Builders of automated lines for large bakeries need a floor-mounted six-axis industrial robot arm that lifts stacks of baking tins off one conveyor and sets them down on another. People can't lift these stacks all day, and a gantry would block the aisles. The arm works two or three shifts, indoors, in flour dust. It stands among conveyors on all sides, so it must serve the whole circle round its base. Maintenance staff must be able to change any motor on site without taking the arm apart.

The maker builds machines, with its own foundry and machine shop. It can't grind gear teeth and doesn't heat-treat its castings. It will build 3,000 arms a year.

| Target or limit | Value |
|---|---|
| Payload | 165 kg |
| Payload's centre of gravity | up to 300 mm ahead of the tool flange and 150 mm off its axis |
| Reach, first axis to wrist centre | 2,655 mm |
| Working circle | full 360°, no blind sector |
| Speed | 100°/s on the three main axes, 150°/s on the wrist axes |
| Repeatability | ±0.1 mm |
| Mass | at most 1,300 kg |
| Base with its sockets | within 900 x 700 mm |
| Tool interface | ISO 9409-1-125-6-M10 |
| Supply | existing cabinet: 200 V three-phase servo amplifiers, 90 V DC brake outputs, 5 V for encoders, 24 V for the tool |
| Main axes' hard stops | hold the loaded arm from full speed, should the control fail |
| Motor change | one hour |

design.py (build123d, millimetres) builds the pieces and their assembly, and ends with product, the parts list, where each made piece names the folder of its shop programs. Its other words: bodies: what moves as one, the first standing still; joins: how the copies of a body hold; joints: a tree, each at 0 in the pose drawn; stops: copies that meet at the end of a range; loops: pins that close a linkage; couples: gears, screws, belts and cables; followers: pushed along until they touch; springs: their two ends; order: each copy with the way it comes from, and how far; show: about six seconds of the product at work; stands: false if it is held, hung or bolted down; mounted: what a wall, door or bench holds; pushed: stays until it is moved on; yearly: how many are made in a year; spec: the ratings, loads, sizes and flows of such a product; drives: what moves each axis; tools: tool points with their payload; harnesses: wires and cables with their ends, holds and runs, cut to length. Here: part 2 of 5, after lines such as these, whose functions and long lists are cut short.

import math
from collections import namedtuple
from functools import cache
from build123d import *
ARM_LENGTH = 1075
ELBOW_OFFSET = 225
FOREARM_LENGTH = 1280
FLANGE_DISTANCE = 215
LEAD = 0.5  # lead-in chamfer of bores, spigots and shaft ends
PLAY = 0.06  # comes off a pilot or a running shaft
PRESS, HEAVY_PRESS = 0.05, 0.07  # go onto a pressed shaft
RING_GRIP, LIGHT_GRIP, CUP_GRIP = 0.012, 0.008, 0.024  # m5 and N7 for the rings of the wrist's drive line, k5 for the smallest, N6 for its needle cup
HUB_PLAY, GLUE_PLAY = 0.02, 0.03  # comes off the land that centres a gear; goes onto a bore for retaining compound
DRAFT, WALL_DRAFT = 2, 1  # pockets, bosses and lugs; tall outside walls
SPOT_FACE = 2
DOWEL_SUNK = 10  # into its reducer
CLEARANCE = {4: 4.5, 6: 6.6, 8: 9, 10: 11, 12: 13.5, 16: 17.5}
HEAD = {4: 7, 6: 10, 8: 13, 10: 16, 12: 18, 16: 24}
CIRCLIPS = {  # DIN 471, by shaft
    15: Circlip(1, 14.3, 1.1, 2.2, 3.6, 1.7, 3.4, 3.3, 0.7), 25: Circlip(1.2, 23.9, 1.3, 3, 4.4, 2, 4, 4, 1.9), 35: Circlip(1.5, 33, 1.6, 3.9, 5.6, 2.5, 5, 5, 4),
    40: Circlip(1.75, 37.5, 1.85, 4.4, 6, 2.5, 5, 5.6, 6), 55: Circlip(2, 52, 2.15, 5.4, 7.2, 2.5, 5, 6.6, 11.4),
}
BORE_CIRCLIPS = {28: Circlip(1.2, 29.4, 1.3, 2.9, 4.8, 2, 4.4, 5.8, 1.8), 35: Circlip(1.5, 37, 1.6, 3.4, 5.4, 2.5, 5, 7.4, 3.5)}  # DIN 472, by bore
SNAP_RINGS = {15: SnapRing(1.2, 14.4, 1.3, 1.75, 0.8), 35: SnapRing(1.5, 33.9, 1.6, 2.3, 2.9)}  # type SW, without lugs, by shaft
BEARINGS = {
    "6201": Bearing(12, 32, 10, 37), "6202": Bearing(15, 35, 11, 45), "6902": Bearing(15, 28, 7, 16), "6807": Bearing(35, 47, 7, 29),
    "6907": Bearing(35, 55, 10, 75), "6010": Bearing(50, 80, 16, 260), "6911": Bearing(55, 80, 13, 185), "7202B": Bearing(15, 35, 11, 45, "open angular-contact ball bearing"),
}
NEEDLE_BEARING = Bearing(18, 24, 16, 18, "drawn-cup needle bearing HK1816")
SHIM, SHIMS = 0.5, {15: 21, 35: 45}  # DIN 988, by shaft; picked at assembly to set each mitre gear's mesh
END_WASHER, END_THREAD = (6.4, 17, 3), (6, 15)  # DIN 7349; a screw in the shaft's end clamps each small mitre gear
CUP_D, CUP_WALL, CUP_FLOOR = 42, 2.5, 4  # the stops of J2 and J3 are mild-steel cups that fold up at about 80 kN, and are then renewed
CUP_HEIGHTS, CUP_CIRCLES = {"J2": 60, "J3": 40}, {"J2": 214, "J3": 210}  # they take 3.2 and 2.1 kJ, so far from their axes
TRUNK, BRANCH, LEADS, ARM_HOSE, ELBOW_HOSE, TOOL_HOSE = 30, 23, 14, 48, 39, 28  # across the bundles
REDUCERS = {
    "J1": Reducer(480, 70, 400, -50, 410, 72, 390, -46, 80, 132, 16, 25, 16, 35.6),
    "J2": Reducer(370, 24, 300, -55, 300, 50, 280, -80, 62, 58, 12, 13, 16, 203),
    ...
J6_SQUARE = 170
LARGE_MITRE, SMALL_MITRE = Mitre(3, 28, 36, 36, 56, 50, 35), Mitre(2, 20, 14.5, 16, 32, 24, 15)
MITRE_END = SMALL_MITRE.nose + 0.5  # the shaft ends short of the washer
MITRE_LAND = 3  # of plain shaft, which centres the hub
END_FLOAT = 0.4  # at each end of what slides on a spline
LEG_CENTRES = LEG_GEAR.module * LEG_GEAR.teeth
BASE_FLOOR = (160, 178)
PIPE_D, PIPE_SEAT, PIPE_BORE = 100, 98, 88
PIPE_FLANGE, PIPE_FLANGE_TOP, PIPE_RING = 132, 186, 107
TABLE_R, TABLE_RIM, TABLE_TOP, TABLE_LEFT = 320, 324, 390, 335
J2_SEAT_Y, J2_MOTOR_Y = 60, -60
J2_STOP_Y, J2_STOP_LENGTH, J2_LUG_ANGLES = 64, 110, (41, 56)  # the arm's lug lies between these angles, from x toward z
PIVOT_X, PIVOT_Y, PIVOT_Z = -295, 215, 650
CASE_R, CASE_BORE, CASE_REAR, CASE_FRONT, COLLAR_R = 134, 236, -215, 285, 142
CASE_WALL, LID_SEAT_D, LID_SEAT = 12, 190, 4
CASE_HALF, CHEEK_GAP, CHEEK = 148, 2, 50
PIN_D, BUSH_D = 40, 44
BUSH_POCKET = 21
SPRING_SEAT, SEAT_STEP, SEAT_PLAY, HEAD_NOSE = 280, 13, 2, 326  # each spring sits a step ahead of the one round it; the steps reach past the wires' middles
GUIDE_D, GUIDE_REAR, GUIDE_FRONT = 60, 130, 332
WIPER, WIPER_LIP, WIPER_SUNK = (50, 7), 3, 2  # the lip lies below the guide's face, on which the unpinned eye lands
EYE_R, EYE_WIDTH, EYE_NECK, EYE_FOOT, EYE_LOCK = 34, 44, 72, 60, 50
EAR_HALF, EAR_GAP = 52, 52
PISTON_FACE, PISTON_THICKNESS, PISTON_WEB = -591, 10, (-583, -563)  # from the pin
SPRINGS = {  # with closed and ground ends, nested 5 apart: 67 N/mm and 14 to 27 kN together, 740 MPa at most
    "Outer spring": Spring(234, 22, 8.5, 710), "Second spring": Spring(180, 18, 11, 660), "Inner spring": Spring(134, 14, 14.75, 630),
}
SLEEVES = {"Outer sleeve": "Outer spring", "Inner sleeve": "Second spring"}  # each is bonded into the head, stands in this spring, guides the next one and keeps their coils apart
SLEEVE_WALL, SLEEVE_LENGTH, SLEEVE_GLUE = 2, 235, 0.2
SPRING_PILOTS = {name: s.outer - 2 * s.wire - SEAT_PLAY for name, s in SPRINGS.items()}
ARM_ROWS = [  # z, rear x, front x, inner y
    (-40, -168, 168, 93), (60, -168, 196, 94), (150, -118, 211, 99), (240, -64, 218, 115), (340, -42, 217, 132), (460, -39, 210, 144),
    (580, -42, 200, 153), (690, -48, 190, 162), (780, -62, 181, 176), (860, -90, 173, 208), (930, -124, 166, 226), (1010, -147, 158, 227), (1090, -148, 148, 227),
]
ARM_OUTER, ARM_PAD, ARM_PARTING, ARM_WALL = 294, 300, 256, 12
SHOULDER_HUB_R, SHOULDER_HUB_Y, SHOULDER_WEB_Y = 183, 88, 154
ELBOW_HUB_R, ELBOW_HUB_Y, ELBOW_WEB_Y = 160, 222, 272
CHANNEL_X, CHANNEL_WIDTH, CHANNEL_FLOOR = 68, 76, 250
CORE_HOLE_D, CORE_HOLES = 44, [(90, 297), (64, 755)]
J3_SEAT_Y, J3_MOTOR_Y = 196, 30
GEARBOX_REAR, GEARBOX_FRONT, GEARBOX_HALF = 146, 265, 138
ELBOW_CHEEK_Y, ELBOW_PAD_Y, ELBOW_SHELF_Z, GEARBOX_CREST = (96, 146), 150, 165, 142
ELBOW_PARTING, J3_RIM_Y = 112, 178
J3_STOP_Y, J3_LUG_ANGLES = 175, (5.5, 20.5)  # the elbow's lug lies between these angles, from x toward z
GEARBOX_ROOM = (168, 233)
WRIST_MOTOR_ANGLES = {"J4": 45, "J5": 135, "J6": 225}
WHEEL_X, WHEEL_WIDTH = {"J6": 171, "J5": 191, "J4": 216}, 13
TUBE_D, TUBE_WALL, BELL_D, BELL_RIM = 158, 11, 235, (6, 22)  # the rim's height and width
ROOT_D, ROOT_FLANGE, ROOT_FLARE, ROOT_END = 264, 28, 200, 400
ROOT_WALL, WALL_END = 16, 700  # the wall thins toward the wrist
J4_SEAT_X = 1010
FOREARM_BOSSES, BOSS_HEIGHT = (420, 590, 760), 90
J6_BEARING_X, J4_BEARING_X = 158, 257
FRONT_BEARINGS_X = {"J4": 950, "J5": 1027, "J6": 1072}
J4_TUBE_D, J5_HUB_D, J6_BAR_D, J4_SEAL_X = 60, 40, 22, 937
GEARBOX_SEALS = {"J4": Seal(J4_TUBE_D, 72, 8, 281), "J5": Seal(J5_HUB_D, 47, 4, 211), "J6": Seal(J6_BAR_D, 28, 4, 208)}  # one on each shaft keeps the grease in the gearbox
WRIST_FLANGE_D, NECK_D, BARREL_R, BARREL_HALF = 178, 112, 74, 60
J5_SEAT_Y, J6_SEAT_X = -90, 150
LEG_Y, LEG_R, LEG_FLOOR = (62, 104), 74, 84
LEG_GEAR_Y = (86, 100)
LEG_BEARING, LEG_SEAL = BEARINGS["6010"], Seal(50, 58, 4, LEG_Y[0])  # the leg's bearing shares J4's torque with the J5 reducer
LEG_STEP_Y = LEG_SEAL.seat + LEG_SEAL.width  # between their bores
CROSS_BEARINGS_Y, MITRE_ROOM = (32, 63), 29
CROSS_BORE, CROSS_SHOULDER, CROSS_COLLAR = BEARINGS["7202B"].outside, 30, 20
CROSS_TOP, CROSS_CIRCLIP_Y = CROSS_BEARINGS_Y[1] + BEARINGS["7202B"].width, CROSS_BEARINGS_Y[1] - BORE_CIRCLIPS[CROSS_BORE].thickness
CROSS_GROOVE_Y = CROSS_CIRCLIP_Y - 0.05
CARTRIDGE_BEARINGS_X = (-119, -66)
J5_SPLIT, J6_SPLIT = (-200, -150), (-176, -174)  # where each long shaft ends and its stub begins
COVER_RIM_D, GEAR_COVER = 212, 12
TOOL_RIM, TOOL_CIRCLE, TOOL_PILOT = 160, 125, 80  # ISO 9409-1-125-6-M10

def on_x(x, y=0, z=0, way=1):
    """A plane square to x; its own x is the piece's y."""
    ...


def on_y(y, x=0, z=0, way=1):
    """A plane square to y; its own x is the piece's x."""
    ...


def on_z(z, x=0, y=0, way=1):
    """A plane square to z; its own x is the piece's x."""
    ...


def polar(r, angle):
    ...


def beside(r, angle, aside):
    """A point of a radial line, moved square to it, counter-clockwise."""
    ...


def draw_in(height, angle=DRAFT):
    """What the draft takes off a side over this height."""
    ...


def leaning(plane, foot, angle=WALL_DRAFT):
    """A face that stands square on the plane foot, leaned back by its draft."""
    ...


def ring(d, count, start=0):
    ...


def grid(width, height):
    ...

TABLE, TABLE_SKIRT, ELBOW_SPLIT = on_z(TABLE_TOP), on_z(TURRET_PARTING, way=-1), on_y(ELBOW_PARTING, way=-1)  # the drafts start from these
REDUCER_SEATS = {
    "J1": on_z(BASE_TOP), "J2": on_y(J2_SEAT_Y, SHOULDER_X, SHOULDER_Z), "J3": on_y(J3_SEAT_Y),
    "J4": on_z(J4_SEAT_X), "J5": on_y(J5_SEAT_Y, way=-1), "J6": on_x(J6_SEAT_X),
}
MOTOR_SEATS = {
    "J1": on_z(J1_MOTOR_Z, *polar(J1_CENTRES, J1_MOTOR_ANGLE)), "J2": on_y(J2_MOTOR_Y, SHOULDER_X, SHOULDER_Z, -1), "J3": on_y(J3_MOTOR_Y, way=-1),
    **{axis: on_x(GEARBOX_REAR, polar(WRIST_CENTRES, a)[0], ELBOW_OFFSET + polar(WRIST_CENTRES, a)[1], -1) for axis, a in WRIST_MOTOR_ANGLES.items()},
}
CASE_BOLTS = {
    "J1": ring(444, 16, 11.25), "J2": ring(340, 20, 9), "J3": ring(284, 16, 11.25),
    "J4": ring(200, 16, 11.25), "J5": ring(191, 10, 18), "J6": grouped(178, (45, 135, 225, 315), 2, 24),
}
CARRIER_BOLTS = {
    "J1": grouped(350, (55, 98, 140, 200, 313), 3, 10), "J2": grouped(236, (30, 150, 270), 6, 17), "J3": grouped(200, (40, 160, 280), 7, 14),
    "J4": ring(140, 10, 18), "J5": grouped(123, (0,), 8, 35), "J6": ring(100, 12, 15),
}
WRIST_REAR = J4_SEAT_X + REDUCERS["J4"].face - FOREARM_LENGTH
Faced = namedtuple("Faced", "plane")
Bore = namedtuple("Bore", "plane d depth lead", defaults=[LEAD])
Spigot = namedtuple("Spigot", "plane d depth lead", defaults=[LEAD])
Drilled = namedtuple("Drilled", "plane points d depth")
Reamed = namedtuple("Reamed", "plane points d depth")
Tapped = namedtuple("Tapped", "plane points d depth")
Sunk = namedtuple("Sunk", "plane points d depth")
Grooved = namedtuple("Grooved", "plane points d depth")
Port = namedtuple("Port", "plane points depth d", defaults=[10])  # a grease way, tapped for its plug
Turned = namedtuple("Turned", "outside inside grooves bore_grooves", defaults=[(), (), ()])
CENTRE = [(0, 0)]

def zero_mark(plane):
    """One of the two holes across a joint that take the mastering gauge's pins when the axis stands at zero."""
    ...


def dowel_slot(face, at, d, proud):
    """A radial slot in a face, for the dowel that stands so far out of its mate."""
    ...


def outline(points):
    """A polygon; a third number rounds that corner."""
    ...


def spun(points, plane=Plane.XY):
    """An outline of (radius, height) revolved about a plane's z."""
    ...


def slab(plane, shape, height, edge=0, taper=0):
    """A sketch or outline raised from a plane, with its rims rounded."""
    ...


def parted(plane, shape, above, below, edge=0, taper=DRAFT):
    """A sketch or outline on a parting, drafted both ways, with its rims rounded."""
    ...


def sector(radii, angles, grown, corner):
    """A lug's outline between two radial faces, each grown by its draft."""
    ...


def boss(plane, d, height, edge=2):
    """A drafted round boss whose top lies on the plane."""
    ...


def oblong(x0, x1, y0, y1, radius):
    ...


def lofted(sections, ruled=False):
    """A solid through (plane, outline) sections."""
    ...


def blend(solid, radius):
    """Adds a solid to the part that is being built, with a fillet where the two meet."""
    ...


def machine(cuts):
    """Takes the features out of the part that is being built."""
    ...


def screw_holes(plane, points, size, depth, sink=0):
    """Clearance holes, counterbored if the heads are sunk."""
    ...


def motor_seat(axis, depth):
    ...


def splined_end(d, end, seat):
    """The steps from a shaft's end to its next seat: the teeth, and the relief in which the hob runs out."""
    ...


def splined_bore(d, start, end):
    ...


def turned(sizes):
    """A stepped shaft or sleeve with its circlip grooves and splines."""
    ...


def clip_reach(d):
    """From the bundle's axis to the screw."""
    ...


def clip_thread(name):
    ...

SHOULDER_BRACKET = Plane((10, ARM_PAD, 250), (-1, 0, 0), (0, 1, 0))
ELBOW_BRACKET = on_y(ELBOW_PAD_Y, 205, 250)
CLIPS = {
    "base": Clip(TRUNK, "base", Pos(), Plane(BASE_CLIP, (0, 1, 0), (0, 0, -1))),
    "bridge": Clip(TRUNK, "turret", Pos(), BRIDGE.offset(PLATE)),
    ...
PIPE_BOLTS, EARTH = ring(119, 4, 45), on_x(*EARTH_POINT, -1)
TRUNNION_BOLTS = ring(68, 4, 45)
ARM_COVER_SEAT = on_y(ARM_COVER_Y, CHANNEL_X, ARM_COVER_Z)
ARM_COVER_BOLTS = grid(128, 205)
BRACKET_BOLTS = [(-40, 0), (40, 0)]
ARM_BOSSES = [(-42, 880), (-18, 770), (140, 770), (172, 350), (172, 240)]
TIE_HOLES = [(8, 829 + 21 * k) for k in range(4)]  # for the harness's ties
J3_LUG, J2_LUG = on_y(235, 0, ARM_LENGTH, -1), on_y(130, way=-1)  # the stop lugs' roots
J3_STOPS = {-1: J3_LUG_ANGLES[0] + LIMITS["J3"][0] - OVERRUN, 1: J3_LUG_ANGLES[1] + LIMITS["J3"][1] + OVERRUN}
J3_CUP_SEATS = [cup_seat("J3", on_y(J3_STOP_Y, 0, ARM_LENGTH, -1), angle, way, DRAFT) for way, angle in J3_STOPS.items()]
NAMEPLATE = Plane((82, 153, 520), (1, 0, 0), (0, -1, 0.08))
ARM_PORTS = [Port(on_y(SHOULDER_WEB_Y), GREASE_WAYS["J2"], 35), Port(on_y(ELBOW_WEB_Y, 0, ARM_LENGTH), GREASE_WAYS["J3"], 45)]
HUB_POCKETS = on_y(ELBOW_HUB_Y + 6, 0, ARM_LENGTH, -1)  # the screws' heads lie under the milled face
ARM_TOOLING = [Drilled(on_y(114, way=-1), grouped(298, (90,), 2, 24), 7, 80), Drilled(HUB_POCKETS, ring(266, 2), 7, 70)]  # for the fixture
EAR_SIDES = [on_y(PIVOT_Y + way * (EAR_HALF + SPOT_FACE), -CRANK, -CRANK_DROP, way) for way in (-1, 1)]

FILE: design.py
ARM_CUTS = [
    Faced(on_y(SHOULDER_HUB_Y, way=-1)), Faced(on_y(ELBOW_HUB_Y, way=-1)),
    Bore(on_y(114, way=-1), REDUCERS["J2"].carrier, J2_SEAT_Y + REDUCERS["J2"].face - 114),
    Bore(on_y(ELBOW_HUB_Y, 0, ARM_LENGTH, -1), REDUCERS["J3"].carrier, J3_SEAT_Y + REDUCERS["J3"].face - ELBOW_HUB_Y),
    *screw_holes(on_y(SHOULDER_WEB_Y), CARRIER_BOLTS["J2"], 16, 33, SPOT_FACE), *screw_holes(on_y(ELBOW_WEB_Y, 0, ARM_LENGTH), CARRIER_BOLTS["J3"], 12, 43, SPOT_FACE),
    *[Sunk(side, CENTRE, 56, SPOT_FACE) for side in EAR_SIDES], Reamed(EAR_SIDES[1], CENTRE, PIN_D, 2 * (EAR_HALF + SPOT_FACE)),
    Tapped(ARM_COVER_SEAT, ARM_COVER_BOLTS, 6, 12), Tapped(SHOULDER_BRACKET, BRACKET_BOLTS, 6, 12), clip_thread("arm"),
    Tapped(on_y(ARM_PAD), [(x, -z) for x, z in ARM_BOSSES], 8, 10), Tapped(on_y(ARM_OUTER), [(x, -z) for x, z in TIE_HOLES], 6, 8),
    *[Tapped(seat, CENTRE, 6, 10) for seat in J3_CUP_SEATS],
    *ARM_PORTS, *ARM_TOOLING, zero_mark(on_x(SHOULDER_HUB_R - 4, 104)), zero_mark(on_x(-ELBOW_HUB_R, 238, ARM_LENGTH, -1)),
]


def arm_body(rows, wall=0):
    """The beam between the hubs, drafted both ways from its parting; with a wall, the room inside it."""
    lean, sections = math.tan(math.radians(DRAFT + 1)), []
    for z, rear, front, inner in rows:
        rear, front, inner, outer = rear + wall, front - wall, inner + wall, ARM_OUTER - wall
        low, high, corner = lean * (ARM_PARTING - inner), lean * (outer - ARM_PARTING), 24 - wall
        sections.append((on_z(z), [(rear, ARM_PARTING), (rear + low, inner, corner), (front - low, inner, corner),
                                   (front, ARM_PARTING), (front - high, outer, corner), (rear + high, outer, corner)]))
    return lofted(sections)


def shoulder_recess(wall=0):
    """The bowl round the shoulder's screws, drawn out toward the beam."""
    with BuildPart() as bowl:
        with BuildSketch(on_y(SHOULDER_WEB_Y - wall)):
            Circle(138 + wall)
        with BuildSketch(on_y(ARM_PAD + 2, 3, 24)):
            Ellipse(160 + wall, 184 + wall)
        loft()
    return bowl.part


def cable_channel(wall=0):
    floor, top = CHANNEL_FLOOR - wall, ARM_OUTER + 30
    return slab(on_x(CHANNEL_X - CHANNEL_WIDTH / 2 - wall), [(top, 230 - 3 * wall), (floor, 420, 200), (floor, 710, 200), (top, 900 + 3 * wall)], CHANNEL_WIDTH + 2 * wall, 14)


@cache
def arm_skin():
    with BuildPart() as arm:
        add(arm_body(ARM_ROWS))
        add(spun([(0, SHOULDER_HUB_Y), (SHOULDER_HUB_R - 5, SHOULDER_HUB_Y, 6), (SHOULDER_HUB_R, ARM_PARTING), (SHOULDER_HUB_R - 2, 297, 14), (0, 297)], on_y(0).rotated((0, 90, 0))))
        add(spun([(0, ELBOW_HUB_Y), (ELBOW_HUB_R - 1.5, ELBOW_HUB_Y, 4), (ELBOW_HUB_R, ARM_PARTING), (ELBOW_HUB_R - 2, 297, 18), (0, 297)], on_y(0, 0, ARM_LENGTH).rotated((0, -90, 0))))
        add(slab(EAR_SIDES[0].offset(-2 * (EAR_HALF + SPOT_FACE)), [(70, -100), (-44, -32, 40), (-44, 32, 40), (90, 125)], 2 * (EAR_HALF + SPOT_FACE), 6))  # ears for the balancer
        aside = CUP_HEIGHTS["J3"] - draw_in(J3_LUG.origin.Y - J3_STOP_Y)
        add(slab(J3_LUG, [(*beside(r, angle, way * aside), 7) for way, angle in J3_STOPS.items() for r in (258, 183)[::way]], 83, 2, DRAFT))  # carries the J3 cups
        add(slab(J2_LUG, sector((193, 250), J2_LUG_ANGLES, draw_in(J2_LUG.origin.Y - J2_STOP_Y), 7), 86, 2, DRAFT))  # meets the J2 cups
        add(slab(NAMEPLATE, oblong(-50, 50, -70, 70, 12), 7, taper=20))
        for x, z in ARM_BOSSES:
            add(boss(on_y(ARM_PAD, x, z), 28, 14))
        add(boss(on_y(ARM_PAD, 44, 880), 56, 14))
        for seat, points in ((ARM_COVER_SEAT, ARM_COVER_BOLTS), (SHOULDER_BRACKET, BRACKET_BOLTS)):
            add([boss(seat.shift_origin(seat.from_local_coords(p)), 24, 16) for p in points])
        add(shoulder_recess(), mode=Mode.SUBTRACT)
        dish = [(0, 302), (22, 301, 30), (82, ELBOW_WEB_Y + 4), (85, ELBOW_WEB_Y), (116, ELBOW_WEB_Y), (126, 310), (0, 310)]
        add(spun([(0, 280), (60, 280), (60, 304), (0, 304)], on_y(0, 0, ARM_LENGTH)))
        add(spun(dish, on_y(0, 0, ARM_LENGTH)), mode=Mode.SUBTRACT)
        add(spun([(0, 80), (156, 80), (154, 114), (0, 114)], on_y(0)), mode=Mode.SUBTRACT)
        add([boss(HUB_POCKETS.shift_origin(HUB_POCKETS.from_local_coords(p)).reverse(), 26, 8) for p in ARM_TOOLING[1].points], mode=Mode.SUBTRACT)
    return arm.part


@cache
def arm_casting():
    with BuildPart() as room:
        add(arm_body(ARM_ROWS[1:-2], ARM_WALL))
        add(shoulder_recess(ARM_WALL + 2), mode=Mode.SUBTRACT)
        add(spun([(0, 80), (176, 80), (170, 150), (150, 200), (0, 200)], on_y(0).rotated((0, 90, 0))), mode=Mode.SUBTRACT)
        add(cable_channel(ARM_WALL), mode=Mode.SUBTRACT)
        split(bisect_by=on_z(130))
    with BuildPart() as arm:
        add(arm_skin())
        add(cable_channel(), mode=Mode.SUBTRACT)
        add(room.part, mode=Mode.SUBTRACT)
        for (x, z), reach in zip(CORE_HOLES, (ARM_PAD, 220)):
            with BuildSketch(on_y(100, x, z)):
                Circle(CORE_HOLE_D / 2)
            extrude(amount=reach - 100, mode=Mode.SUBTRACT)
        with BuildSketch(on_y(PIVOT_Y, way=-1)):  # the slot in which the balancer's eye swings
            add(outline([(-260, -130), (-146, -130), (-160, -30, 60), (-160, 30, 60), (-150, 150), (-260, 150)]))
        extrude(amount=EAR_GAP / 2, both=True, mode=Mode.SUBTRACT)
        for side in EAR_SIDES:  # room for the pin's head and circlip
            with BuildSketch(side):
                Circle(31)
            extrude(amount=80, taper=-DRAFT, mode=Mode.SUBTRACT)
    return arm.part


def make_lower_arm():
    with BuildPart() as arm:
        add(arm_casting())
        machine(ARM_CUTS)
    return arm.part


# ================================================================ balancer
HEAD_BOLTS, LID_BOLTS = ring(260, 12, 15), ring(150, 4, 45)
CASE_SIDES = [on_y(way * CASE_HALF, way=way) for way in (-1, 1)]
LID = on_z(CASE_REAR - LID_SEAT, way=-1)
CASE_TOOLING = Drilled(LID, ring(150, 4), 7, CASE_WALL + LID_SEAT + 1)
CASE_CUTS = [
    Faced(on_z(CASE_FRONT)), Bore(on_z(CASE_FRONT), CASE_BORE, 25), Tapped(on_z(CASE_FRONT), HEAD_BOLTS, 10, 20),
    *[Faced(side) for side in CASE_SIDES], *[Bore(side, BUSH_D, BUSH_POCKET) for side in CASE_SIDES], Tapped(LID, LID_BOLTS, 6, CASE_WALL + LID_SEAT + 3), CASE_TOOLING,
    Tapped(on_x(-166, 0, 246, -1), CENTRE, 12, 22),  # for an eyebolt
]


@cache
def case_skin():
    with BuildPart() as case:
        add(spun([(0, LID.origin.Z), (LID_SEAT_D / 2, LID.origin.Z), (LID_SEAT_D / 2 + 2, CASE_REAR, 3), (CASE_R, CASE_REAR, 32),
                  (CASE_R, 215, 30), (COLLAR_R, 240, 20), (COLLAR_R, CASE_FRONT), (0, CASE_FRONT)]))
        for side in CASE_SIDES:
            blend(boss(side, 96, 34, 4), 8)
        blend(slab(on_y(24, way=-1), [(-120, 150), (-166, 212, 20), (-166, 276, 10), (-120, 276)], 48, 8), 6)  # lifting lug
    return case.part


def case_room():
    r, floor = CASE_BORE / 2, CASE_REAR + CASE_WALL
    return spun([(0, CASE_REAR - 10), (55, CASE_REAR - 10), (55, floor), (r + 4, floor, 14), (r + 4, 262), (r - 4, 274), (r - 4, CASE_FRONT + 10), (0, CASE_FRONT + 10)])


@cache
def case_casting():
    with BuildPart() as case:
        add(case_skin())
        add(case_room(), mode=Mode.SUBTRACT)
    return case.part


def make_balancer_case():
    with BuildPart() as case:
        add(case_casting())
        machine(CASE_CUTS)
    return case.part


HEAD_RIM, HEAD_PILOT = CASE_FRONT + 19, CASE_BORE - 0.3
HEAD_FLOOR = SPRING_SEAT + (len(SPRINGS) - 1) * SEAT_STEP
HEAD_SEATS = [((SPRING_PILOTS[name] + SLEEVE_GLUE) / 2, SPRING_SEAT + (k + deep) * SEAT_STEP) for k, name in enumerate(SLEEVES.values()) for deep in (0, 1)]
HEAD_INSIDE = [(HEAD_SEATS[0][0] + LEAD, SPRING_SEAT), (HEAD_SEATS[0][0], SPRING_SEAT + LEAD), *HEAD_SEATS[1:], (GUIDE_D / 2, HEAD_FLOOR), (GUIDE_D / 2, HEAD_NOSE - LEAD), (GUIDE_D / 2 + LEAD, HEAD_NOSE)]
HEAD_SPIGOT = [(HEAD_PILOT / 2 - LEAD, SPRING_SEAT), (HEAD_PILOT / 2, SPRING_SEAT + LEAD), (HEAD_PILOT / 2, CASE_FRONT)]
HEAD_FRONT = [(COLLAR_R, HEAD_RIM - 4), (COLLAR_R - 4, HEAD_RIM), (118, HEAD_RIM), (64, HEAD_NOSE)]
HEAD_VENTS = Drilled(on_z(HEAD_NOSE), ring(96, 4, 45), 7, HEAD_NOSE - HEAD_FLOOR)
HEAD_CUTS = [*screw_holes(on_z(HEAD_RIM), HEAD_BOLTS, 10, 20, 10), HEAD_VENTS]


def make_balancer_head():
    with BuildPart() as head:
        revolve(Plane.XZ * outline([*HEAD_SPIGOT, (COLLAR_R, CASE_FRONT), *HEAD_FRONT, *HEAD_INSIDE[::-1]]), Axis.Z)
        machine(HEAD_CUTS)
    return head.part


EYE_CUTS = [Faced(on_y(EYE_WIDTH / 2)), Faced(on_y(-EYE_WIDTH / 2, way=-1)), Bore(on_y(EYE_WIDTH / 2), BUSH_D, EYE_WIDTH),
            Drilled(on_y(EYE_WIDTH / 2, 0, -EYE_LOCK), CENTRE, 6, EYE_WIDTH), Faced(on_z(-EYE_NECK, way=-1)), Tapped(on_z(-EYE_NECK, way=-1), CENTRE, 24, 36)]


def eye_blank(stock):
    with BuildPart() as eye:
        with BuildSketch(on_y(0, way=-1)) as side:
            Circle(EYE_R)
            Rectangle(EYE_FOOT, EYE_NECK + 3, align=(Align.CENTER, Align.MAX))
            fillet(side.vertices().group_by(Axis.Y)[1], 20)
        extrude(amount=EYE_WIDTH / 2 + stock, both=True, taper=DRAFT)
    return eye.part


@cache
def eye_casting():
    with BuildPart() as eye:
        add(eye_blank(0))
        split(bisect_by=on_z(-EYE_NECK))
    return eye.part


def make_rod_eye():
    with BuildPart() as eye:
        add(eye_casting())
        machine(EYE_CUTS)
    return eye.part


# ================================================================ elbow housing and forearm
ROOT_BOLTS, ROOT_PILOT = ring(236, 16, 11.25), 132
GEARBOX_FACE = on_x(GEARBOX_FRONT, 0, ELBOW_OFFSET)
TOOL_PANEL = on_y(-GEARBOX_HALF, 205, 30, -1)
TOOL_PANEL_BOLTS, ELBOW_BRACKET_BOLTS = [(0, -40), (0, 40)], [(0, -17), (0, 0), (0, 17)]
GEARBOX_ROOF, GEARBOX_TOP = (leaning(on_z(ELBOW_OFFSET + GEARBOX_CREST + rise, 195), ELBOW_SPLIT) for rise in (0, 5))
GEARBOX_BOLTS = grid(54, 180)  # in two ledges, for the user's equipment
J3_INLET = Port(on_y(56, *polar(114, 250), -1), CENTRE, 52)
ELBOW_PORTS = [Port(GEARBOX_ROOF, CENTRE, 27), Port(on_y(-GEARBOX_HALF, 203, ELBOW_OFFSET, -1), [(0, -74), (0, 74)], 27), J3_INLET]
DRIVER_WAY = Drilled(CLIPS["gearbox"].plane.offset(170), clip_thread("gearbox").points, 20, 90)  # through the apron, to the clip's screw
ELBOW_CUTS = [
    Faced(REDUCER_SEATS["J3"]), Bore(REDUCER_SEATS["J3"], REDUCERS["J3"].pilot, 57), Tapped(REDUCER_SEATS["J3"], CASE_BOLTS["J3"], 12, 29),
    Faced(MOTOR_SEATS["J3"]), *motor_seat("J3", 26),
    Faced(MOTOR_SEATS["J4"]), *[cut for axis in WRIST_MOTOR_ANGLES for cut in motor_seat(axis, 9)],
    Faced(GEARBOX_FACE), Bore(GEARBOX_FACE, ROOT_PILOT, GEARBOX_FRONT - GEARBOX_ROOM[1]), Tapped(GEARBOX_FACE, ROOT_BOLTS, 10, 23),
    Bore(on_x(GEARBOX_ROOM[0], 0, ELBOW_OFFSET), BEARINGS["6201"].outside, GEARBOX_ROOM[0] - J6_BEARING_X, 1), Bore(on_x(J6_BEARING_X, 0, ELBOW_OFFSET), 27, 2, 0),
    Tapped(ELBOW_BRACKET, ELBOW_BRACKET_BOLTS, 6, 12), clip_thread("gearbox"), Tapped(TOOL_PANEL, TOOL_PANEL_BOLTS, 6, 14),
    *ELBOW_PORTS, DRIVER_WAY, Tapped(GEARBOX_TOP, GEARBOX_BOLTS, 8, 14), zero_mark(on_x(-160, 184, 0, -1)),
]


@cache
def elbow_casting():
    half, rear, (inner, outer) = GEARBOX_HALF, on_x(GEARBOX_REAR, 0, ELBOW_OFFSET), ELBOW_CHEEK_Y
    roof = [(y, GEARBOX_CREST - draw_in(ELBOW_PARTING - y, WALL_DRAFT), 26) for y in (half, -half)]
    with BuildPart() as elbow:
        add(spun([(0, J3_SEAT_Y), (159, J3_SEAT_Y), (160, 168, 8), (143, 164, 4), (137, 104, 24), (92, 52), (0, 52)], on_y(0).rotated((0, 180, 0))))
        add([boss(on_y(154, x, z, -1), 28, 20, 5) for x, z in CASE_BOLTS["J3"]])
        add(slab(MOTOR_SEATS["J3"].offset(-70), oblong(-92, 92, -92, 92, 20), 70, taper=DRAFT))
        add(parted(on_y(J3_RIM_Y, way=-1), [(10, -140, 6), (32, -181, 10), (66, -170, 10), (100, -105, 6)], 12, 12, 4))  # lug on the rim
        add(boss(J3_INLET.plane, 28, 40))
        stop = sector((150, 234), J3_LUG_ANGLES, draw_in(J3_STOP_Y - 135), 6)
        add(parted(on_y(135, way=-1), stop, 5, J3_SEAT_Y - 1 - 135, 2))  # meets the J3 cups, and is one with rim and cheek

        add(slab(rear.offset(3), [(-half, -half, 26), (half, -half, 26), *roof], 93, 4))  # gearbox
        for u, _ in GEARBOX_BOLTS[:2]:
            ledge = on_y(ELBOW_PARTING, GEARBOX_TOP.origin.X + u, ELBOW_OFFSET + GEARBOX_CREST, -1)
            add(parted(ledge, oblong(-15, 15, -14, 5, 6), 215, 8, taper=WALL_DRAFT))
        add(slab(rear, [(-132, -132, 22), (-3, -132, 14), (-3, 3, 10), (132, 3, 14), (132, 132, 22), (-132, 132, 22)], 8))  # pad for three motors
        add(spun([(0, 90), (135, 90), (134, GEARBOX_FRONT - GEARBOX_REAR), (0, GEARBOX_FRONT - GEARBOX_REAR)], rear))
        cheek = [(-10, 120, 10), (60, -90, 10), (90, -132, 10), (241, -5, 30), (241, 218, 24), (50, 218, 20)]  # between cone and gearbox
        add(parted(ELBOW_SPLIT, cheek, ELBOW_PARTING - inner, outer - ELBOW_PARTING, 7))
        fin = [(52, 205), (182, 205), (182, 340, 12), (142, 340, 10), (120, 308, 40), (84, 300, 16)]  # its top sweeps up into the gearbox's side
        add(slab(on_y(outer - 1, way=-1), fin, 10, 2.5))
        add(slab(on_y(-112, way=-1), [(159, 135, 6), (159, -24, 12), (251, -24, 20), (251, 60, 20), (238, 135, 6)], half - 112, taper=DRAFT))  # pad for the tool socket
        add(lofted([(on_y(-120, way=-1), [(212, 110, 4), (212, 14, 12), (190, -2, 4), (204, -22, 8), (234, 2, 30), (234, 110, 4)]),
                    (ELBOW_SPLIT, [(207, 110, 4), (207, 16, 12), (70, -98, 4), (90, -129, 8), (239, -4, 30), (239, 110, 4)])], True))  # apron
        add(slab(ELBOW_BRACKET.offset(-16), oblong(-20, 20, -28, 28, 8), 16, taper=DRAFT))
        for pocket in ([(82, 200, 8), (205, 200, 8), (120, 130, 8)], [(210, 176, 8), (210, 96, 8), (166, 80, 8), (138, 114, 8)]):
            add(slab(on_y(outer + 5, way=-1), pocket, 26, 4, DRAFT), mode=Mode.SUBTRACT)
        add(slab(on_x(260, way=-1), oblong(-32, 72, -85, -27, 20), 60, taper=DRAFT), mode=Mode.SUBTRACT)  # the cables pass the apron

        add(spun([(0, J3_SEAT_Y), (122, J3_SEAT_Y), (119, 110, 5), (66, J3_MOTOR_Y + 26), (46, J3_MOTOR_Y + 26), (45, J3_MOTOR_Y), (0, J3_MOTOR_Y)], on_y(0)), mode=Mode.SUBTRACT)
        add(slab(on_x(GEARBOX_ROOM[0], 0, ELBOW_OFFSET), oblong(-118, 118, -118, 118, 48), GEARBOX_ROOM[1] - GEARBOX_ROOM[0]), mode=Mode.SUBTRACT)
        with BuildSketch(*[MOTOR_SEATS[axis] for axis in WRIST_MOTOR_ANGLES]):
            Circle(49)
        extrude(amount=-30, mode=Mode.SUBTRACT)
        add(boss(GEARBOX_FACE, ROOT_PILOT - 10, 40, 0), mode=Mode.SUBTRACT)
    return elbow.part


def make_elbow_housing():
    with BuildPart() as elbow:
        add(elbow_casting())
        machine(ELBOW_CUTS)
    return elbow.part


ROOT_BACK, ROOT_LAND = on_z(GEARBOX_FRONT + ROOT_FLANGE - SPOT_FACE), 208  # the washers' seat is turned in to this diameter
ROOT_SPIGOT = Spigot(on_z(J4_BEARING_X, way=-1), ROOT_PILOT - PLAY, GEARBOX_FRONT - J4_BEARING_X)
FOREARM_TOOLING = Drilled(ROOT_BACK, ring(253, 8), 6.6, ROOT_FLANGE)  # for the fixture
RAIL, RAIL_BOLTS = on_y(BOSS_HEIGHT, 0, FOREARM_BOSSES[1]), [(clip_reach(TOOL_HOSE) - 14, FOREARM_BOSSES[1] - x) for x in FOREARM_BOSSES]
RETAINER_BOLTS = ring(93, 3, 30)  # their washers keep the J4 shaft's bearing in
J4_SHOULDER = J4_BEARING_X + BEARINGS["6911"].width
J4_WALL = FRONT_BEARINGS_X["J4"] + BEARINGS["6911"].width  # its seal closes the J4 reducer's grease room
FOREARM_PORTS = [Port(on_y(way * 115, 0, 959, way), CENTRE, 46) for way in (-1, 1)]
ROOT_WASHER = (10.5, 25, 4)  # DIN 7349
J4_DOWEL, CASE_DOWEL = [(100, 0)], (10, 24)  # is pressed into the J4 reducer's case, and clocks it on the forearm
WEEP_HOLE = Drilled(on_y(-TUBE_D / 2, 0, J4_SEAL_X - 22, -1), CENTRE, 4, TUBE_WALL + 1)  # drains the dry tube, and tells of a leaking seal
FOREARM_CUTS = [
    ROOT_SPIGOT, Faced(ROOT_SPIGOT.plane), Faced(on_z(GEARBOX_FRONT, way=-1)), Bore(ROOT_SPIGOT.plane, BEARINGS["6911"].outside, BEARINGS["6911"].width),
    Faced(REDUCER_SEATS["J4"]), Bore(REDUCER_SEATS["J4"], REDUCERS["J4"].pilot, 38), Tapped(REDUCER_SEATS["J4"], CASE_BOLTS["J4"], REDUCERS["J4"].screw, 25),
    dowel_slot(REDUCER_SEATS["J4"], *J4_DOWEL, CASE_DOWEL[0], CASE_DOWEL[1] - DOWEL_SUNK), WEEP_HOLE,
    Bore(on_z(J4_SHOULDER, way=-1), GEARBOX_SEALS["J4"].outside, GEARBOX_SEALS["J4"].seat - J4_SHOULDER),
    Bore(on_z(J4_WALL), BEARINGS["6911"].outside, J4_WALL - J4_SEAL_X), *FOREARM_PORTS, zero_mark(on_y(BELL_D / 2, 0, J4_SEAT_X - 12)),
    *screw_holes(ROOT_BACK, ROOT_BOLTS, 10, ROOT_FLANGE),
    Tapped(RAIL, RAIL_BOLTS, 6, 12), Tapped(ROOT_SPIGOT.plane, RETAINER_BOLTS, 6, 13), FOREARM_TOOLING,
]


@cache
def forearm_skin():
    r, back, pilot = TUBE_D / 2, GEARBOX_FRONT + ROOT_FLANGE, ROOT_SPIGOT.d / 2
    bell, rim = BELL_D / 2 - BELL_RIM[0], J4_SEAT_X - BELL_RIM[1]
    with BuildPart() as forearm:
        add(spun([(0, J4_BEARING_X), (pilot - LEAD, J4_BEARING_X), (pilot, J4_BEARING_X + LEAD), (pilot, GEARBOX_FRONT), (ROOT_D / 2, GEARBOX_FRONT), (ROOT_D / 2, back, 3),
                  (ROOT_FLARE / 2, back, 4), (r, ROOT_END, 60), (r, 944, 30), (bell, 966, 16), (bell, rim - 2, 3), (BELL_D / 2, rim, 2), (BELL_D / 2, J4_SEAT_X), (0, J4_SEAT_X)]))
        for x in FOREARM_BOSSES:
            blend(slab(on_y(BOSS_HEIGHT, -14, x, -1), oblong(-10, 34, -12, 12, 9), 30, taper=-8), 6)
        add([boss(port.plane, 26, 45) for port in FOREARM_PORTS])
    return forearm.part

@cache
def forearm_casting():
    r = TUBE_D / 2 - TUBE_WALL
    with BuildPart() as forearm:
        add(forearm_skin())
        add(spun([(0, J4_BEARING_X), (33, J4_BEARING_X), (33, 287), (ROOT_FLARE / 2 - 22, 291, 20), (TUBE_D / 2 - ROOT_WALL, ROOT_END, 60), (r, WALL_END),
                  (r, J4_SEAL_X - 8, 8), (36, J4_SEAL_X - 6), (36, J4_WALL), (51, J4_WALL, 2),
                  (53, J4_SEAL_X + 6, 4), (r, J4_SEAL_X + 6, 6), (85, 966, 6), (85, J4_SEAT_X), (0, J4_SEAT_X)]), mode=Mode.SUBTRACT)
        with BuildSketch(on_z(GEARBOX_FRONT)):  # room for the fixture's screws
            with PolarLocations(ROOT_D / 2, len(FOREARM_TOOLING.points)):
                SlotOverall(32, 16)
        extrude(amount=6, mode=Mode.SUBTRACT)
    return forearm.part


def make_forearm():
    with BuildPart() as forearm:
        add(forearm_casting())
        with BuildSketch(ROOT_BACK):
            Circle(ROOT_D / 2 + 1)
            Circle(ROOT_LAND / 2, mode=Mode.SUBTRACT)
        extrude(amount=2 * SPOT_FACE, mode=Mode.SUBTRACT)
        machine(FOREARM_CUTS)
    return forearm.part


# ================================================================ wrist castings
CARTRIDGE_D, CARTRIDGE_RIM, BARREL_BORE, TRUNNION_SEAT = 100, 120, 102, 44
CARTRIDGE_FLANGE, CARTRIDGE_BOLTS = (WRIST_REAR + 9, WRIST_REAR + 16), ring(110, 6)
BARREL_PORT = Port(on_z(-BARREL_R, 0, -22, -1), CENTRE, 28)
WRIST_BACK, BARREL_RIGHT, BARREL_LEFT = on_x(WRIST_REAR, way=-1), on_y(-BARREL_HALF, way=-1), on_y(BARREL_HALF)
WRIST_CUTS = [
    Faced(WRIST_BACK), Bore(WRIST_BACK, CARTRIDGE_RIM, CARTRIDGE_FLANGE[1] - WRIST_REAR), Tapped(WRIST_BACK, CARRIER_BOLTS["J4"], 10, 20),
    Bore(on_x(CARTRIDGE_FLANGE[1], way=-1), CARTRIDGE_D, 38), Tapped(on_x(CARTRIDGE_FLANGE[1], way=-1), CARTRIDGE_BOLTS, 4, 11),
    Faced(BARREL_RIGHT), Bore(BARREL_RIGHT, BARREL_BORE, 6), Tapped(BARREL_RIGHT, CARRIER_BOLTS["J5"], 10, 20),
    Faced(BARREL_LEFT), Bore(BARREL_LEFT, TRUNNION_SEAT, BARREL_HALF - MITRE_ROOM),
    BARREL_PORT, zero_mark(on_z(WRIST_FLANGE_D / 2, WRIST_REAR + 14)), zero_mark(on_z(BARREL_R, 0, 46)),
]


@cache
def wrist_skin():
    with BuildPart() as wrist:
        add(spun([(0, WRIST_REAR), (WRIST_FLANGE_D / 2, WRIST_REAR), (WRIST_FLANGE_D / 2, -198, 8), (NECK_D / 2 + 1, -180, 16), (NECK_D / 2, -20), (0, -20)], on_x(0)))
        blend(spun([(0, -BARREL_HALF), (BARREL_R - 1.5, -BARREL_HALF), (BARREL_R, 0, 100), (BARREL_R - 1.5, BARREL_HALF), (0, BARREL_HALF)], on_y(0)), 3)
    return wrist.part


@cache
def wrist_casting():
    with BuildPart() as wrist:
        add(wrist_skin())
        add(spun([(0, -BARREL_HALF), (49, -BARREL_HALF), (49, MITRE_ROOM, 8), (18, MITRE_ROOM), (18, BARREL_HALF), (0, BARREL_HALF)], on_y(0)), mode=Mode.SUBTRACT)
        add(spun([(0, WRIST_REAR), (47, WRIST_REAR), (47, -180), (48.5, -177), (48.5, -28, 4), (0, -28)], on_x(0)), mode=Mode.SUBTRACT)  # the cored walls stand 4 clear of the mitre gears
    return wrist.part


def make_wrist_body():
    with BuildPart() as wrist:
        add(wrist_casting())
        machine(WRIST_CUTS)
    return wrist.part


LEG_FACE = on_y(LEG_Y[1])
LEG_BOLTS = [(-58, 0), (-20, -54), (-20, 54), (56, -56), (56, 56), (108, -58), (108, 58)]
IDLER_SEAT = 12
TILT_TOOLING = Drilled(on_y(-LEG_Y[0]), [(92, -81), (92, 81)], 7, 30)
TILT_HALF = J6_SQUARE / 2 + 1
TILT_BACK = [(79, 11), (131, TILT_HALF)]  # the bridge's back clears the neck at both ends of J5


def tilt_port(way):
    """In the bridge's back, toward the front mitre pair and the J6 reducer."""
    start, end = (Vector(x, 0, way * z) for x, z in TILT_BACK)
    return Port(Plane(start + 0.4 * (end - start), (0, 1, 0), (end - start).cross(Vector(0, way, 0))), CENTRE, 38)


TILT_SIDE = on_y(-TILT_HALF - 2, 2 * LEG_CENTRES, way=-1)
TILT_PORTS = [tilt_port(way) for way in (-1, 1)]
KEY_PORT = Port(TILT_SIDE, CENTRE, TILT_HALF + 4 - MITRE_ROOM)  # the key reaches the front cross shaft's end screw
TILT_CUTS = [
    Faced(REDUCER_SEATS["J5"]), Bore(REDUCER_SEATS["J5"], REDUCERS["J5"].pilot, -J5_SEAT_Y - LEG_Y[0]), Tapped(REDUCER_SEATS["J5"], CASE_BOLTS["J5"], 8, 19),
    Faced(LEG_FACE), Bore(on_y(LEG_FLOOR), LEG_BEARING.outside, LEG_FLOOR - LEG_STEP_Y), Bore(on_y(LEG_STEP_Y), LEG_SEAL.outside, LEG_SEAL.width), Tapped(LEG_FACE, LEG_BOLTS, 6, 12),
    Sunk(on_y(LEG_FLOOR, LEG_CENTRES), CENTRE, 24, SPOT_FACE), Reamed(on_y(LEG_FLOOR, LEG_CENTRES), CENTRE, IDLER_SEAT, LEG_FLOOR - LEG_Y[0]),
    Bore(on_y(LEG_FLOOR, 2 * LEG_CENTRES), CROSS_BORE, LEG_FLOOR - MITRE_ROOM + 1),
    Grooved(on_y(CROSS_GROOVE_Y + BORE_CIRCLIPS[CROSS_BORE].slot, 2 * LEG_CENTRES), CENTRE, BORE_CIRCLIPS[CROSS_BORE].groove, BORE_CIRCLIPS[CROSS_BORE].slot),
    Faced(REDUCER_SEATS["J6"]), Bore(REDUCER_SEATS["J6"], REDUCERS["J6"].pilot, 7), Tapped(REDUCER_SEATS["J6"], CASE_BOLTS["J6"], 8, 16),
    clip_thread("wrist"), TILT_TOOLING, *TILT_PORTS, KEY_PORT, Tapped(TILT_SIDE, [(12, -32)], 8, 12), zero_mark(on_z(LEG_R, 0, 74)), zero_mark(on_z(TILT_HALF, J6_SEAT_X - 9)),
]


def leg_outline(front):
    """The left leg and its cover, seen along J5."""
    with BuildSketch() as leg:
        with BuildLine():
            ThreePointArc((0, LEG_R), (-LEG_R, 0), (0, -LEG_R))
            Polyline((0, -LEG_R), (front, -LEG_R), (front, LEG_R), (0, LEG_R))
        make_face()
        fillet(leg.vertices().group_by(Axis.X)[-1], 12)
    return leg.sketch


@cache
def tilt_casting():
    half, ((root, waist), (edge, _)) = TILT_HALF, TILT_BACK
    with BuildPart() as housing:
        add(slab(on_y(LEG_Y[0]), leg_outline(J6_SEAT_X), LEG_Y[1] - LEG_Y[0]))
        add(spun([(0, J5_SEAT_Y), (COVER_RIM_D / 2, J5_SEAT_Y), (COVER_RIM_D / 2, -LEG_Y[0], 5), (0, -LEG_Y[0])], on_y(0)))
        add(slab(on_y(-LEG_Y[0], way=-1), [(20, -100), (140, -half + 2), (140, half - 2), (20, 100)], 24, 4))
        bridge = [(J6_SEAT_X, -half), (J6_SEAT_X, half), (edge, half, 5), (root, waist, 10), (root, -waist, 10), (edge, -half, 5)]
        add(slab(on_y(half, way=-1), bridge, 2 * half + 2))
        with BuildSketch(on_y(LEG_FLOOR, LEG_CENTRES - 2)):  # room for the spur train
            SlotCenterToCenter(2 * LEG_CENTRES - 4, 72)
            with Locations((2 - LEG_CENTRES, 0)):  # the leg's bearing comes in this way
                Circle(LEG_BEARING.outside / 2 + 4)
        extrude(amount=LEG_Y[1] - LEG_FLOOR, mode=Mode.SUBTRACT)
        add(slab(on_y(MITRE_ROOM, way=-1), [(87, -25, 24), (J6_SEAT_X, -25), (J6_SEAT_X, 25), (87, 25, 24)], 2 * MITRE_ROOM), mode=Mode.SUBTRACT)  # room for the mitre pair
    return housing.part


def make_tilt_housing():
    with BuildPart() as housing:
        add(tilt_casting())
        machine(TILT_CUTS)
    return housing.part


J5_COVER_HEIGHT, J5_COVER_SEAT, J5_COVER_BOLTS = 42, 8, ring(194, 5, 36)
J5_COVER_THREADS = Sunk(on_z(REDUCERS["J5"].flange), J5_COVER_BOLTS, 6, 12)  # in the reducer's case
J5_COVER_PORT = Port(on_z(J5_COVER_HEIGHT), CENTRE, 14)
J5_COVER_SINKS = [Sunk(on_z(J5_COVER_HEIGHT), J5_COVER_BOLTS, HEAD[6] + 2, J5_COVER_HEIGHT - J5_COVER_SEAT)]
J5_COVER_HOLES = [Drilled(on_z(J5_COVER_SEAT), J5_COVER_BOLTS, CLEARANCE[6], J5_COVER_SEAT + 1), J5_COVER_PORT,
                  Drilled(on_z(0, way=-1), CASE_BOLTS["J5"], HEAD[8] + 2, 8)]  # the case's screws bear on its own steel, under the cover
J5_COVER_CUTS = [Faced(on_z(0, way=-1)), Bore(on_z(0, way=-1), REDUCERS["J5"].nose, 24), *J5_COVER_SINKS, *J5_COVER_HOLES]


@cache
def j5_cover_casting():
    return spun([(77, 0), (COVER_RIM_D / 2, 0), (COVER_RIM_D / 2 - 0.5, 13, 4), (94, 18, 4), (89, J5_COVER_HEIGHT - 2, 8), (0, J5_COVER_HEIGHT), (0, 33), (75, 31, 3)])


def make_j5_cover():
    with BuildPart() as cover:
        add(j5_cover_casting())
        machine(J5_COVER_CUTS)
    return cover.part


WRIST_PORTS = Port(on_z(GEAR_COVER), [(0.5 * LEG_CENTRES, 27), (1.5 * LEG_CENTRES, -27)], GEAR_COVER + 2)  # grease in and out
GEAR_COVER_CUTS = [Faced(on_z(0, way=-1)), *screw_holes(on_z(GEAR_COVER), LEG_BOLTS, 6, GEAR_COVER, 6), WRIST_PORTS]


@cache
def gear_cover_casting():
    with BuildPart() as cover:
        extrude(leg_outline(J6_SEAT_X), GEAR_COVER, dir=(0, 0, 1), taper=DRAFT + 1)
        fillet(cover.edges().group_by(Axis.Z)[-1], 7)
    return cover.part


def make_gear_cover():
    with BuildPart() as cover:
        add(gear_cover_casting())
        machine(GEAR_COVER_CUTS)
    return cover.part


# ================================================================ turned pieces
PIPE_TOP = TABLE_TOP + 4
CABLE_PIPE = Turned([(PIPE_SEAT - 0.2, *BASE_FLOOR), (PIPE_FLANGE, BASE_FLOOR[1], PIPE_FLANGE_TOP), (PIPE_D, PIPE_FLANGE_TOP, PIPE_TOP - 9), (PIPE_D - 6, PIPE_TOP - 1, PIPE_TOP)],
                    [(PIPE_BORE + 5, BASE_FLOOR[0], BASE_FLOOR[0] + 1), (PIPE_BORE, BASE_FLOOR[0] + 10, PIPE_TOP)])  # cones lead in the seal's lip and the cables
CABLE_PIPE_CUTS = screw_holes(on_z(BASE_FLOOR[1], way=-1), PIPE_BOLTS, 6, PIPE_FLANGE_TOP - BASE_FLOOR[1])
CRUSH_CUPS = {axis: Turned([(CUP_D, 0, height)], [(CLEARANCE[6], 0, CUP_FLOOR), (CUP_D - 2 * CUP_WALL, CUP_FLOOR, height)]) for axis, height in CUP_HEIGHTS.items()}
TRUNNION_HEAD = 12
TRUNNION_REACH = CHEEK + CHEEK_GAP + BUSH_POCKET - 0.3  # the two greased tips hold the case between them
TRUNNION_PIN = Turned([(PIN_D - PLAY, -TRUNNION_REACH, 0), (90, 0, TRUNNION_HEAD)])
TRUNNION_PIN_CUTS = screw_holes(on_z(TRUNNION_HEAD), TRUNNION_BOLTS, 8, TRUNNION_HEAD, 7)
TRUNNION_GREASE = [Tapped(on_z(TRUNNION_HEAD), CENTRE, 6, 8), Drilled(on_z(-TRUNNION_REACH, way=-1), CENTRE, 8, TRUNNION_REACH + 2)]
EAR_HEAD = 6
EAR_PIN = Turned([(PIN_D - PLAY, -2 * EAR_HALF - 6, -29), (PIN_D - 2, -29, -25), (PIN_D + PRESS, -25, 0), (50, 0, EAR_HEAD)], grooves=[(PIN_D, -2 * EAR_HALF - 2.2)])
EAR_GREASE = [Tapped(on_z(EAR_HEAD), CENTRE, 6, 8), Drilled(on_z(EAR_HEAD), CENTRE, 5, EAR_HEAD + EAR_HALF + 2), Drilled(on_x(-PIN_D / 2, 0, -EAR_HALF, -1), CENTRE, 3, PIN_D / 2)]
PISTON_BACK, PISTON_FRONT = PISTON_FACE - PISTON_THICKNESS, PISTON_FACE + len(SPRINGS) * SEAT_STEP
ROD_THREADS = [(PISTON_WEB[0] - 30, PISTON_WEB[1] - 7), (5 - EYE_NECK, 31 - EYE_NECK)]
BALANCER_ROD = Turned([(24, *ROD_THREADS[0]), (20, ROD_THREADS[0][1], PISTON_WEB[1]), (PIN_D - PLAY, PISTON_WEB[1], -EYE_NECK), (20, -EYE_NECK, ROD_THREADS[1][0]), (24, *ROD_THREADS[1])])
ROD_LOCK = Drilled(on_y(12, 0, -EYE_LOCK), CENTRE, 6, 24)  # a spring pin locks the tightened eye
PISTON = Turned([(CASE_BORE - 6, PISTON_BACK, PISTON_FACE),
                 *[(d, PISTON_FACE + k * SEAT_STEP, PISTON_FACE + (k + 1) * SEAT_STEP) for k, d in enumerate(SPRING_PILOTS.values())]],
                [(56, PISTON_BACK, PISTON_WEB[0]), (25, *PISTON_WEB), (PIN_D, PISTON_WEB[1], PISTON_FRONT)])
WIPER_SEAT = GUIDE_FRONT - WIPER_SUNK - WIPER_LIP - WIPER[1]
ROD_GUIDE = Turned([(GUIDE_D - 2, GUIDE_REAR, HEAD_FLOOR - 3), (GUIDE_D + HEAVY_PRESS, HEAD_FLOOR, HEAD_NOSE), (72, HEAD_NOSE, GUIDE_FRONT)],
                   [(BUSH_D, GUIDE_REAR, WIPER_SEAT), (WIPER[0], WIPER_SEAT, GUIDE_FRONT)])  # a bush at each end, with grease between them


# The wrist's drive line: each long shaft has a bearing at both ends, and the wrist meets its pilot, then the J4, J5 and J6 splines in turn
def mitre_groove(mitre):
    """From the cones' apex to the circlip's groove."""
    return mitre.front - SHIM - CIRCLIPS[mitre.bore].slot


def ringed_seat(size, start, end):
    """The steps of a bearing's seat, the groove of its snap ring, and the relieved shaft ahead of it."""
    d, groove = BEARINGS[size].bore, start + BEARINGS[size].width
    return [(d + RING_GRIP, start, groove), (SNAP_RINGS[d].groove, groove, groove + SNAP_RINGS[d].slot), (d - 0.1, groove + SNAP_RINGS[d].slot, end)]


def coupling(outside, d, start, end):
    """A splined sleeve that floats between two shoulders."""
    span = start + END_FLOAT, end - END_FLOAT
    return Turned([(outside, *span)], [splined_bore(d, *span)])


J4_END, J5_END, J6_END = J4_SEAT_X + 25, FOREARM_LENGTH + J5_SPLIT[0], FOREARM_LENGTH + J6_SPLIT[0]
J4_FRONT, J5_FRONT, J6_FRONT = FRONT_BEARINGS_X.values()
J4_REAR, J5_REAR, J5_SHOULDER, J6_HUB, J6_SHOULDER = 206, 187, 219, 186, 196
J5_BEARING_X = J5_SHOULDER - BEARINGS["6807"].width
J4_SHAFT = Turned([*splined_end(55, J4_REAR, 249), (55 - HUB_PLAY, 249, J4_BEARING_X), (55 + RING_GRIP, J4_BEARING_X, J4_SHOULDER), (J4_TUBE_D - PLAY, J4_SHOULDER, J4_FRONT - 5),
                   (55 + RING_GRIP, J4_FRONT, J4_END - 39), *splined_end(55, J4_END, J4_END - 39)],
                  [(47 + GLUE_PLAY, J4_REAR, J5_SHOULDER), (44, J5_SHOULDER, J5_FRONT - 2), (47, J5_FRONT - 2, J4_END)], [(55, WHEEL_X["J4"] - CIRCLIPS[55].slot)])
J5_SHAFT = Turned([*splined_end(35, J5_REAR, 208), (35 - HUB_PLAY, 208, J5_BEARING_X), (35 + RING_GRIP, J5_BEARING_X, J5_SHOULDER), (38, J5_SHOULDER, J5_FRONT),
                   *ringed_seat("6807", J5_FRONT, J5_END - 26), *splined_end(35, J5_END, J5_END - 26)],
                  [(GEARBOX_SEALS["J6"].outside, J5_REAR, GEARBOX_SEALS["J6"].seat), (27, GEARBOX_SEALS["J6"].seat, J6_FRONT - 2), (28, J6_FRONT - 2, J5_END)], [(35, WHEEL_X["J5"] - CIRCLIPS[35].slot)])
J6_SHAFT = Turned([(12 + LIGHT_GRIP, J6_BEARING_X - 1, GEARBOX_ROOM[0]), *splined_end(15, GEARBOX_ROOM[0], J6_HUB), (15 - HUB_PLAY, J6_HUB, J6_SHOULDER),
                   (18.5, J6_SHOULDER, J6_SHOULDER + 1), (J6_BAR_D - PLAY, J6_SHOULDER + 5, J6_FRONT - 5), (18.5, J6_FRONT - 1, J6_FRONT),
                   *ringed_seat("6902", J6_FRONT, J6_END - 21), *splined_end(15, J6_END, J6_END - 21)])  # whirls at 3200 rpm, and runs at 2500
J5_COUPLING = coupling(44, 35, -226, -125)
J6_COUPLING = coupling(22, 15, -197, -152)
STUB_END, STUB_SHOULDER = -SMALL_MITRE.back, -138
STUB_BEARING_X, NEEDLE_X = STUB_SHOULDER - BEARINGS["6902"].width, STUB_END - 1 - NEEDLE_BEARING.width
J5_LAND, J6_LAND = MITRE_LAND - LARGE_MITRE.back, MITRE_LAND - SMALL_MITRE.back
J5_STUB = Turned([*splined_end(35, J5_SPLIT[1], -125), (41, -125, CARTRIDGE_BEARINGS_X[0]), (35, CARTRIDGE_BEARINGS_X[0], J5_LAND), *splined_end(35, STUB_END, J5_LAND)],
                 [(28, J5_SPLIT[1], STUB_SHOULDER), (24.5, STUB_SHOULDER, STUB_SHOULDER + 2), (22, STUB_SHOULDER + 2, NEEDLE_X), (NEEDLE_BEARING.outside - CUP_GRIP, NEEDLE_X, STUB_END)],
                 [(35, SHIM - LARGE_MITRE.front)], [(28, STUB_BEARING_X - BORE_CIRCLIPS[28].slot)])
J6_STUB = Turned([*splined_end(15, J6_SPLIT[1], -152), (15 + RING_GRIP, -152, STUB_SHOULDER), (NEEDLE_BEARING.bore, STUB_SHOULDER, STUB_END - 2), (17.2, STUB_END - 1, STUB_END),
                  (15 - HUB_PLAY, STUB_END, J6_LAND), *splined_end(15, -MITRE_END, J6_LAND)])
STUB_THREAD, CROSS_THREAD = Tapped(on_z(-MITRE_END), CENTRE, *END_THREAD), Tapped(on_z(MITRE_END, way=-1), CENTRE, *END_THREAD)
CARTRIDGE_WEB = (CARTRIDGE_BEARINGS_X[0] + BEARINGS["6907"].width, CARTRIDGE_BEARINGS_X[1])
CARTRIDGE = Turned([(CARTRIDGE_RIM - 0.5, *CARTRIDGE_FLANGE), (CARTRIDGE_D - PLAY, CARTRIDGE_FLANGE[1], -178), (76, -178, -57)],
                   [(64, CARTRIDGE_FLANGE[0], -121), (55, -121, CARTRIDGE_WEB[0]), (50, *CARTRIDGE_WEB), (55, CARTRIDGE_WEB[1], -57)])
CARTRIDGE_BACK = on_z(CARTRIDGE_FLANGE[0], way=-1)
CARTRIDGE_CUTS = screw_holes(CARTRIDGE_BACK, CARTRIDGE_BOLTS, 4, CARTRIDGE_FLANGE[1] - CARTRIDGE_FLANGE[0])
CARTRIDGE_SPACER = Turned([(41, *CARTRIDGE_WEB)], [(35.2, *CARTRIDGE_WEB)])
LEG_BEARING_Y, TRUNNION_TOP = LEG_STEP_Y + 1, LEG_GEAR_Y[0] - 1
LEG_BEARING_TOP = LEG_BEARING_Y + LEG_BEARING.width
TRUNNION = Turned([(TRUNNION_SEAT + HEAVY_PRESS, MITRE_ROOM, BARREL_HALF), (48, BARREL_HALF, BARREL_HALF + 1),  # the cone leads in the seal's lip
                   (LEG_BEARING.bore, BARREL_HALF + 3.5, LEG_BEARING_TOP), (56, LEG_BEARING_TOP, TRUNNION_TOP)],
                  [(CROSS_BORE + 0.04, MITRE_ROOM, TRUNNION_TOP)], bore_grooves=[(CROSS_BORE, CROSS_GROOVE_Y)])  # pressing it in closes the bore to size
# A circlip and a spacer lie between the outer rings of each cross shaft's pair, and a sleeve between the inner rings. The sleeve is ground to suit,
# 0.01 shorter, so that the end screw, which draws the lower bearing on by its inner ring, preloads the pair
CROSS_GAP = CROSS_BEARINGS_Y[0] + BEARINGS["7202B"].width
CROSS_SPACER = Turned([(CROSS_BORE - 0.2, CROSS_GAP, CROSS_CIRCLIP_Y)], [(CROSS_SHOULDER, CROSS_GAP, CROSS_CIRCLIP_Y)])
CROSS_SLEEVE = Turned([(CROSS_COLLAR, CROSS_GAP, CROSS_BEARINGS_Y[1])], [(15.2, CROSS_GAP, CROSS_BEARINGS_Y[1])])
IDLER_BEARING_Y, IDLER_TOP = (89, 100), 103
IDLER_PIN = Turned([(IDLER_SEAT + 0.03, 63, LEG_FLOOR - SPOT_FACE), (19, LEG_FLOOR - SPOT_FACE, IDLER_BEARING_Y[0]), (15, IDLER_BEARING_Y[0], LEG_Y[1] - 0.5)],
                   grooves=[(15, IDLER_BEARING_Y[1])])  # the cover keeps it in

J6_FACE = J6_SEAT_X + REDUCERS["J6"].face
TOOL_FACE = on_z(FLANGE_DISTANCE)
TOOL_FLANGE = Turned([(TOOL_RIM, J6_FACE - 3, FLANGE_DISTANCE)], [(REDUCERS["J6"].carrier, J6_FACE - 3, J6_FACE), (40, J6_FACE, FLANGE_DISTANCE - 8), (TOOL_PILOT, FLANGE_DISTANCE - 8, FLANGE_DISTANCE)])
TOOL_TOOLING = Drilled(TOOL_FACE, ring(60, 2), 7, 21)
TOOL_DOWEL, DOWEL = [(0, 50)], (6, 16)  # clocks the flange on its carrier
TOOL_FLANGE_CUTS = [*screw_holes(TOOL_FACE, CARRIER_BOLTS["J6"], 8, 21, 9), TOOL_TOOLING,
                    Tapped(TOOL_FACE, ring(TOOL_CIRCLE, 6), 10, 13), Reamed(TOOL_FACE, [polar(TOOL_CIRCLE / 2, 30)], 10, 12),
                    dowel_slot(on_z(J6_FACE, way=-1), *TOOL_DOWEL, DOWEL[0], DOWEL[1] - DOWEL_SUNK), zero_mark(on_y(TOOL_RIM / 2, 0, J6_FACE + 10))]


def make_cable_pipe():
    with BuildPart() as pipe:
        add(turned(CABLE_PIPE))
        machine(CABLE_PIPE_CUTS)
    return pipe.part


def make_j2_crush_cup():
    return turned(CRUSH_CUPS["J2"])


def make_j3_crush_cup():
    return turned(CRUSH_CUPS["J3"])
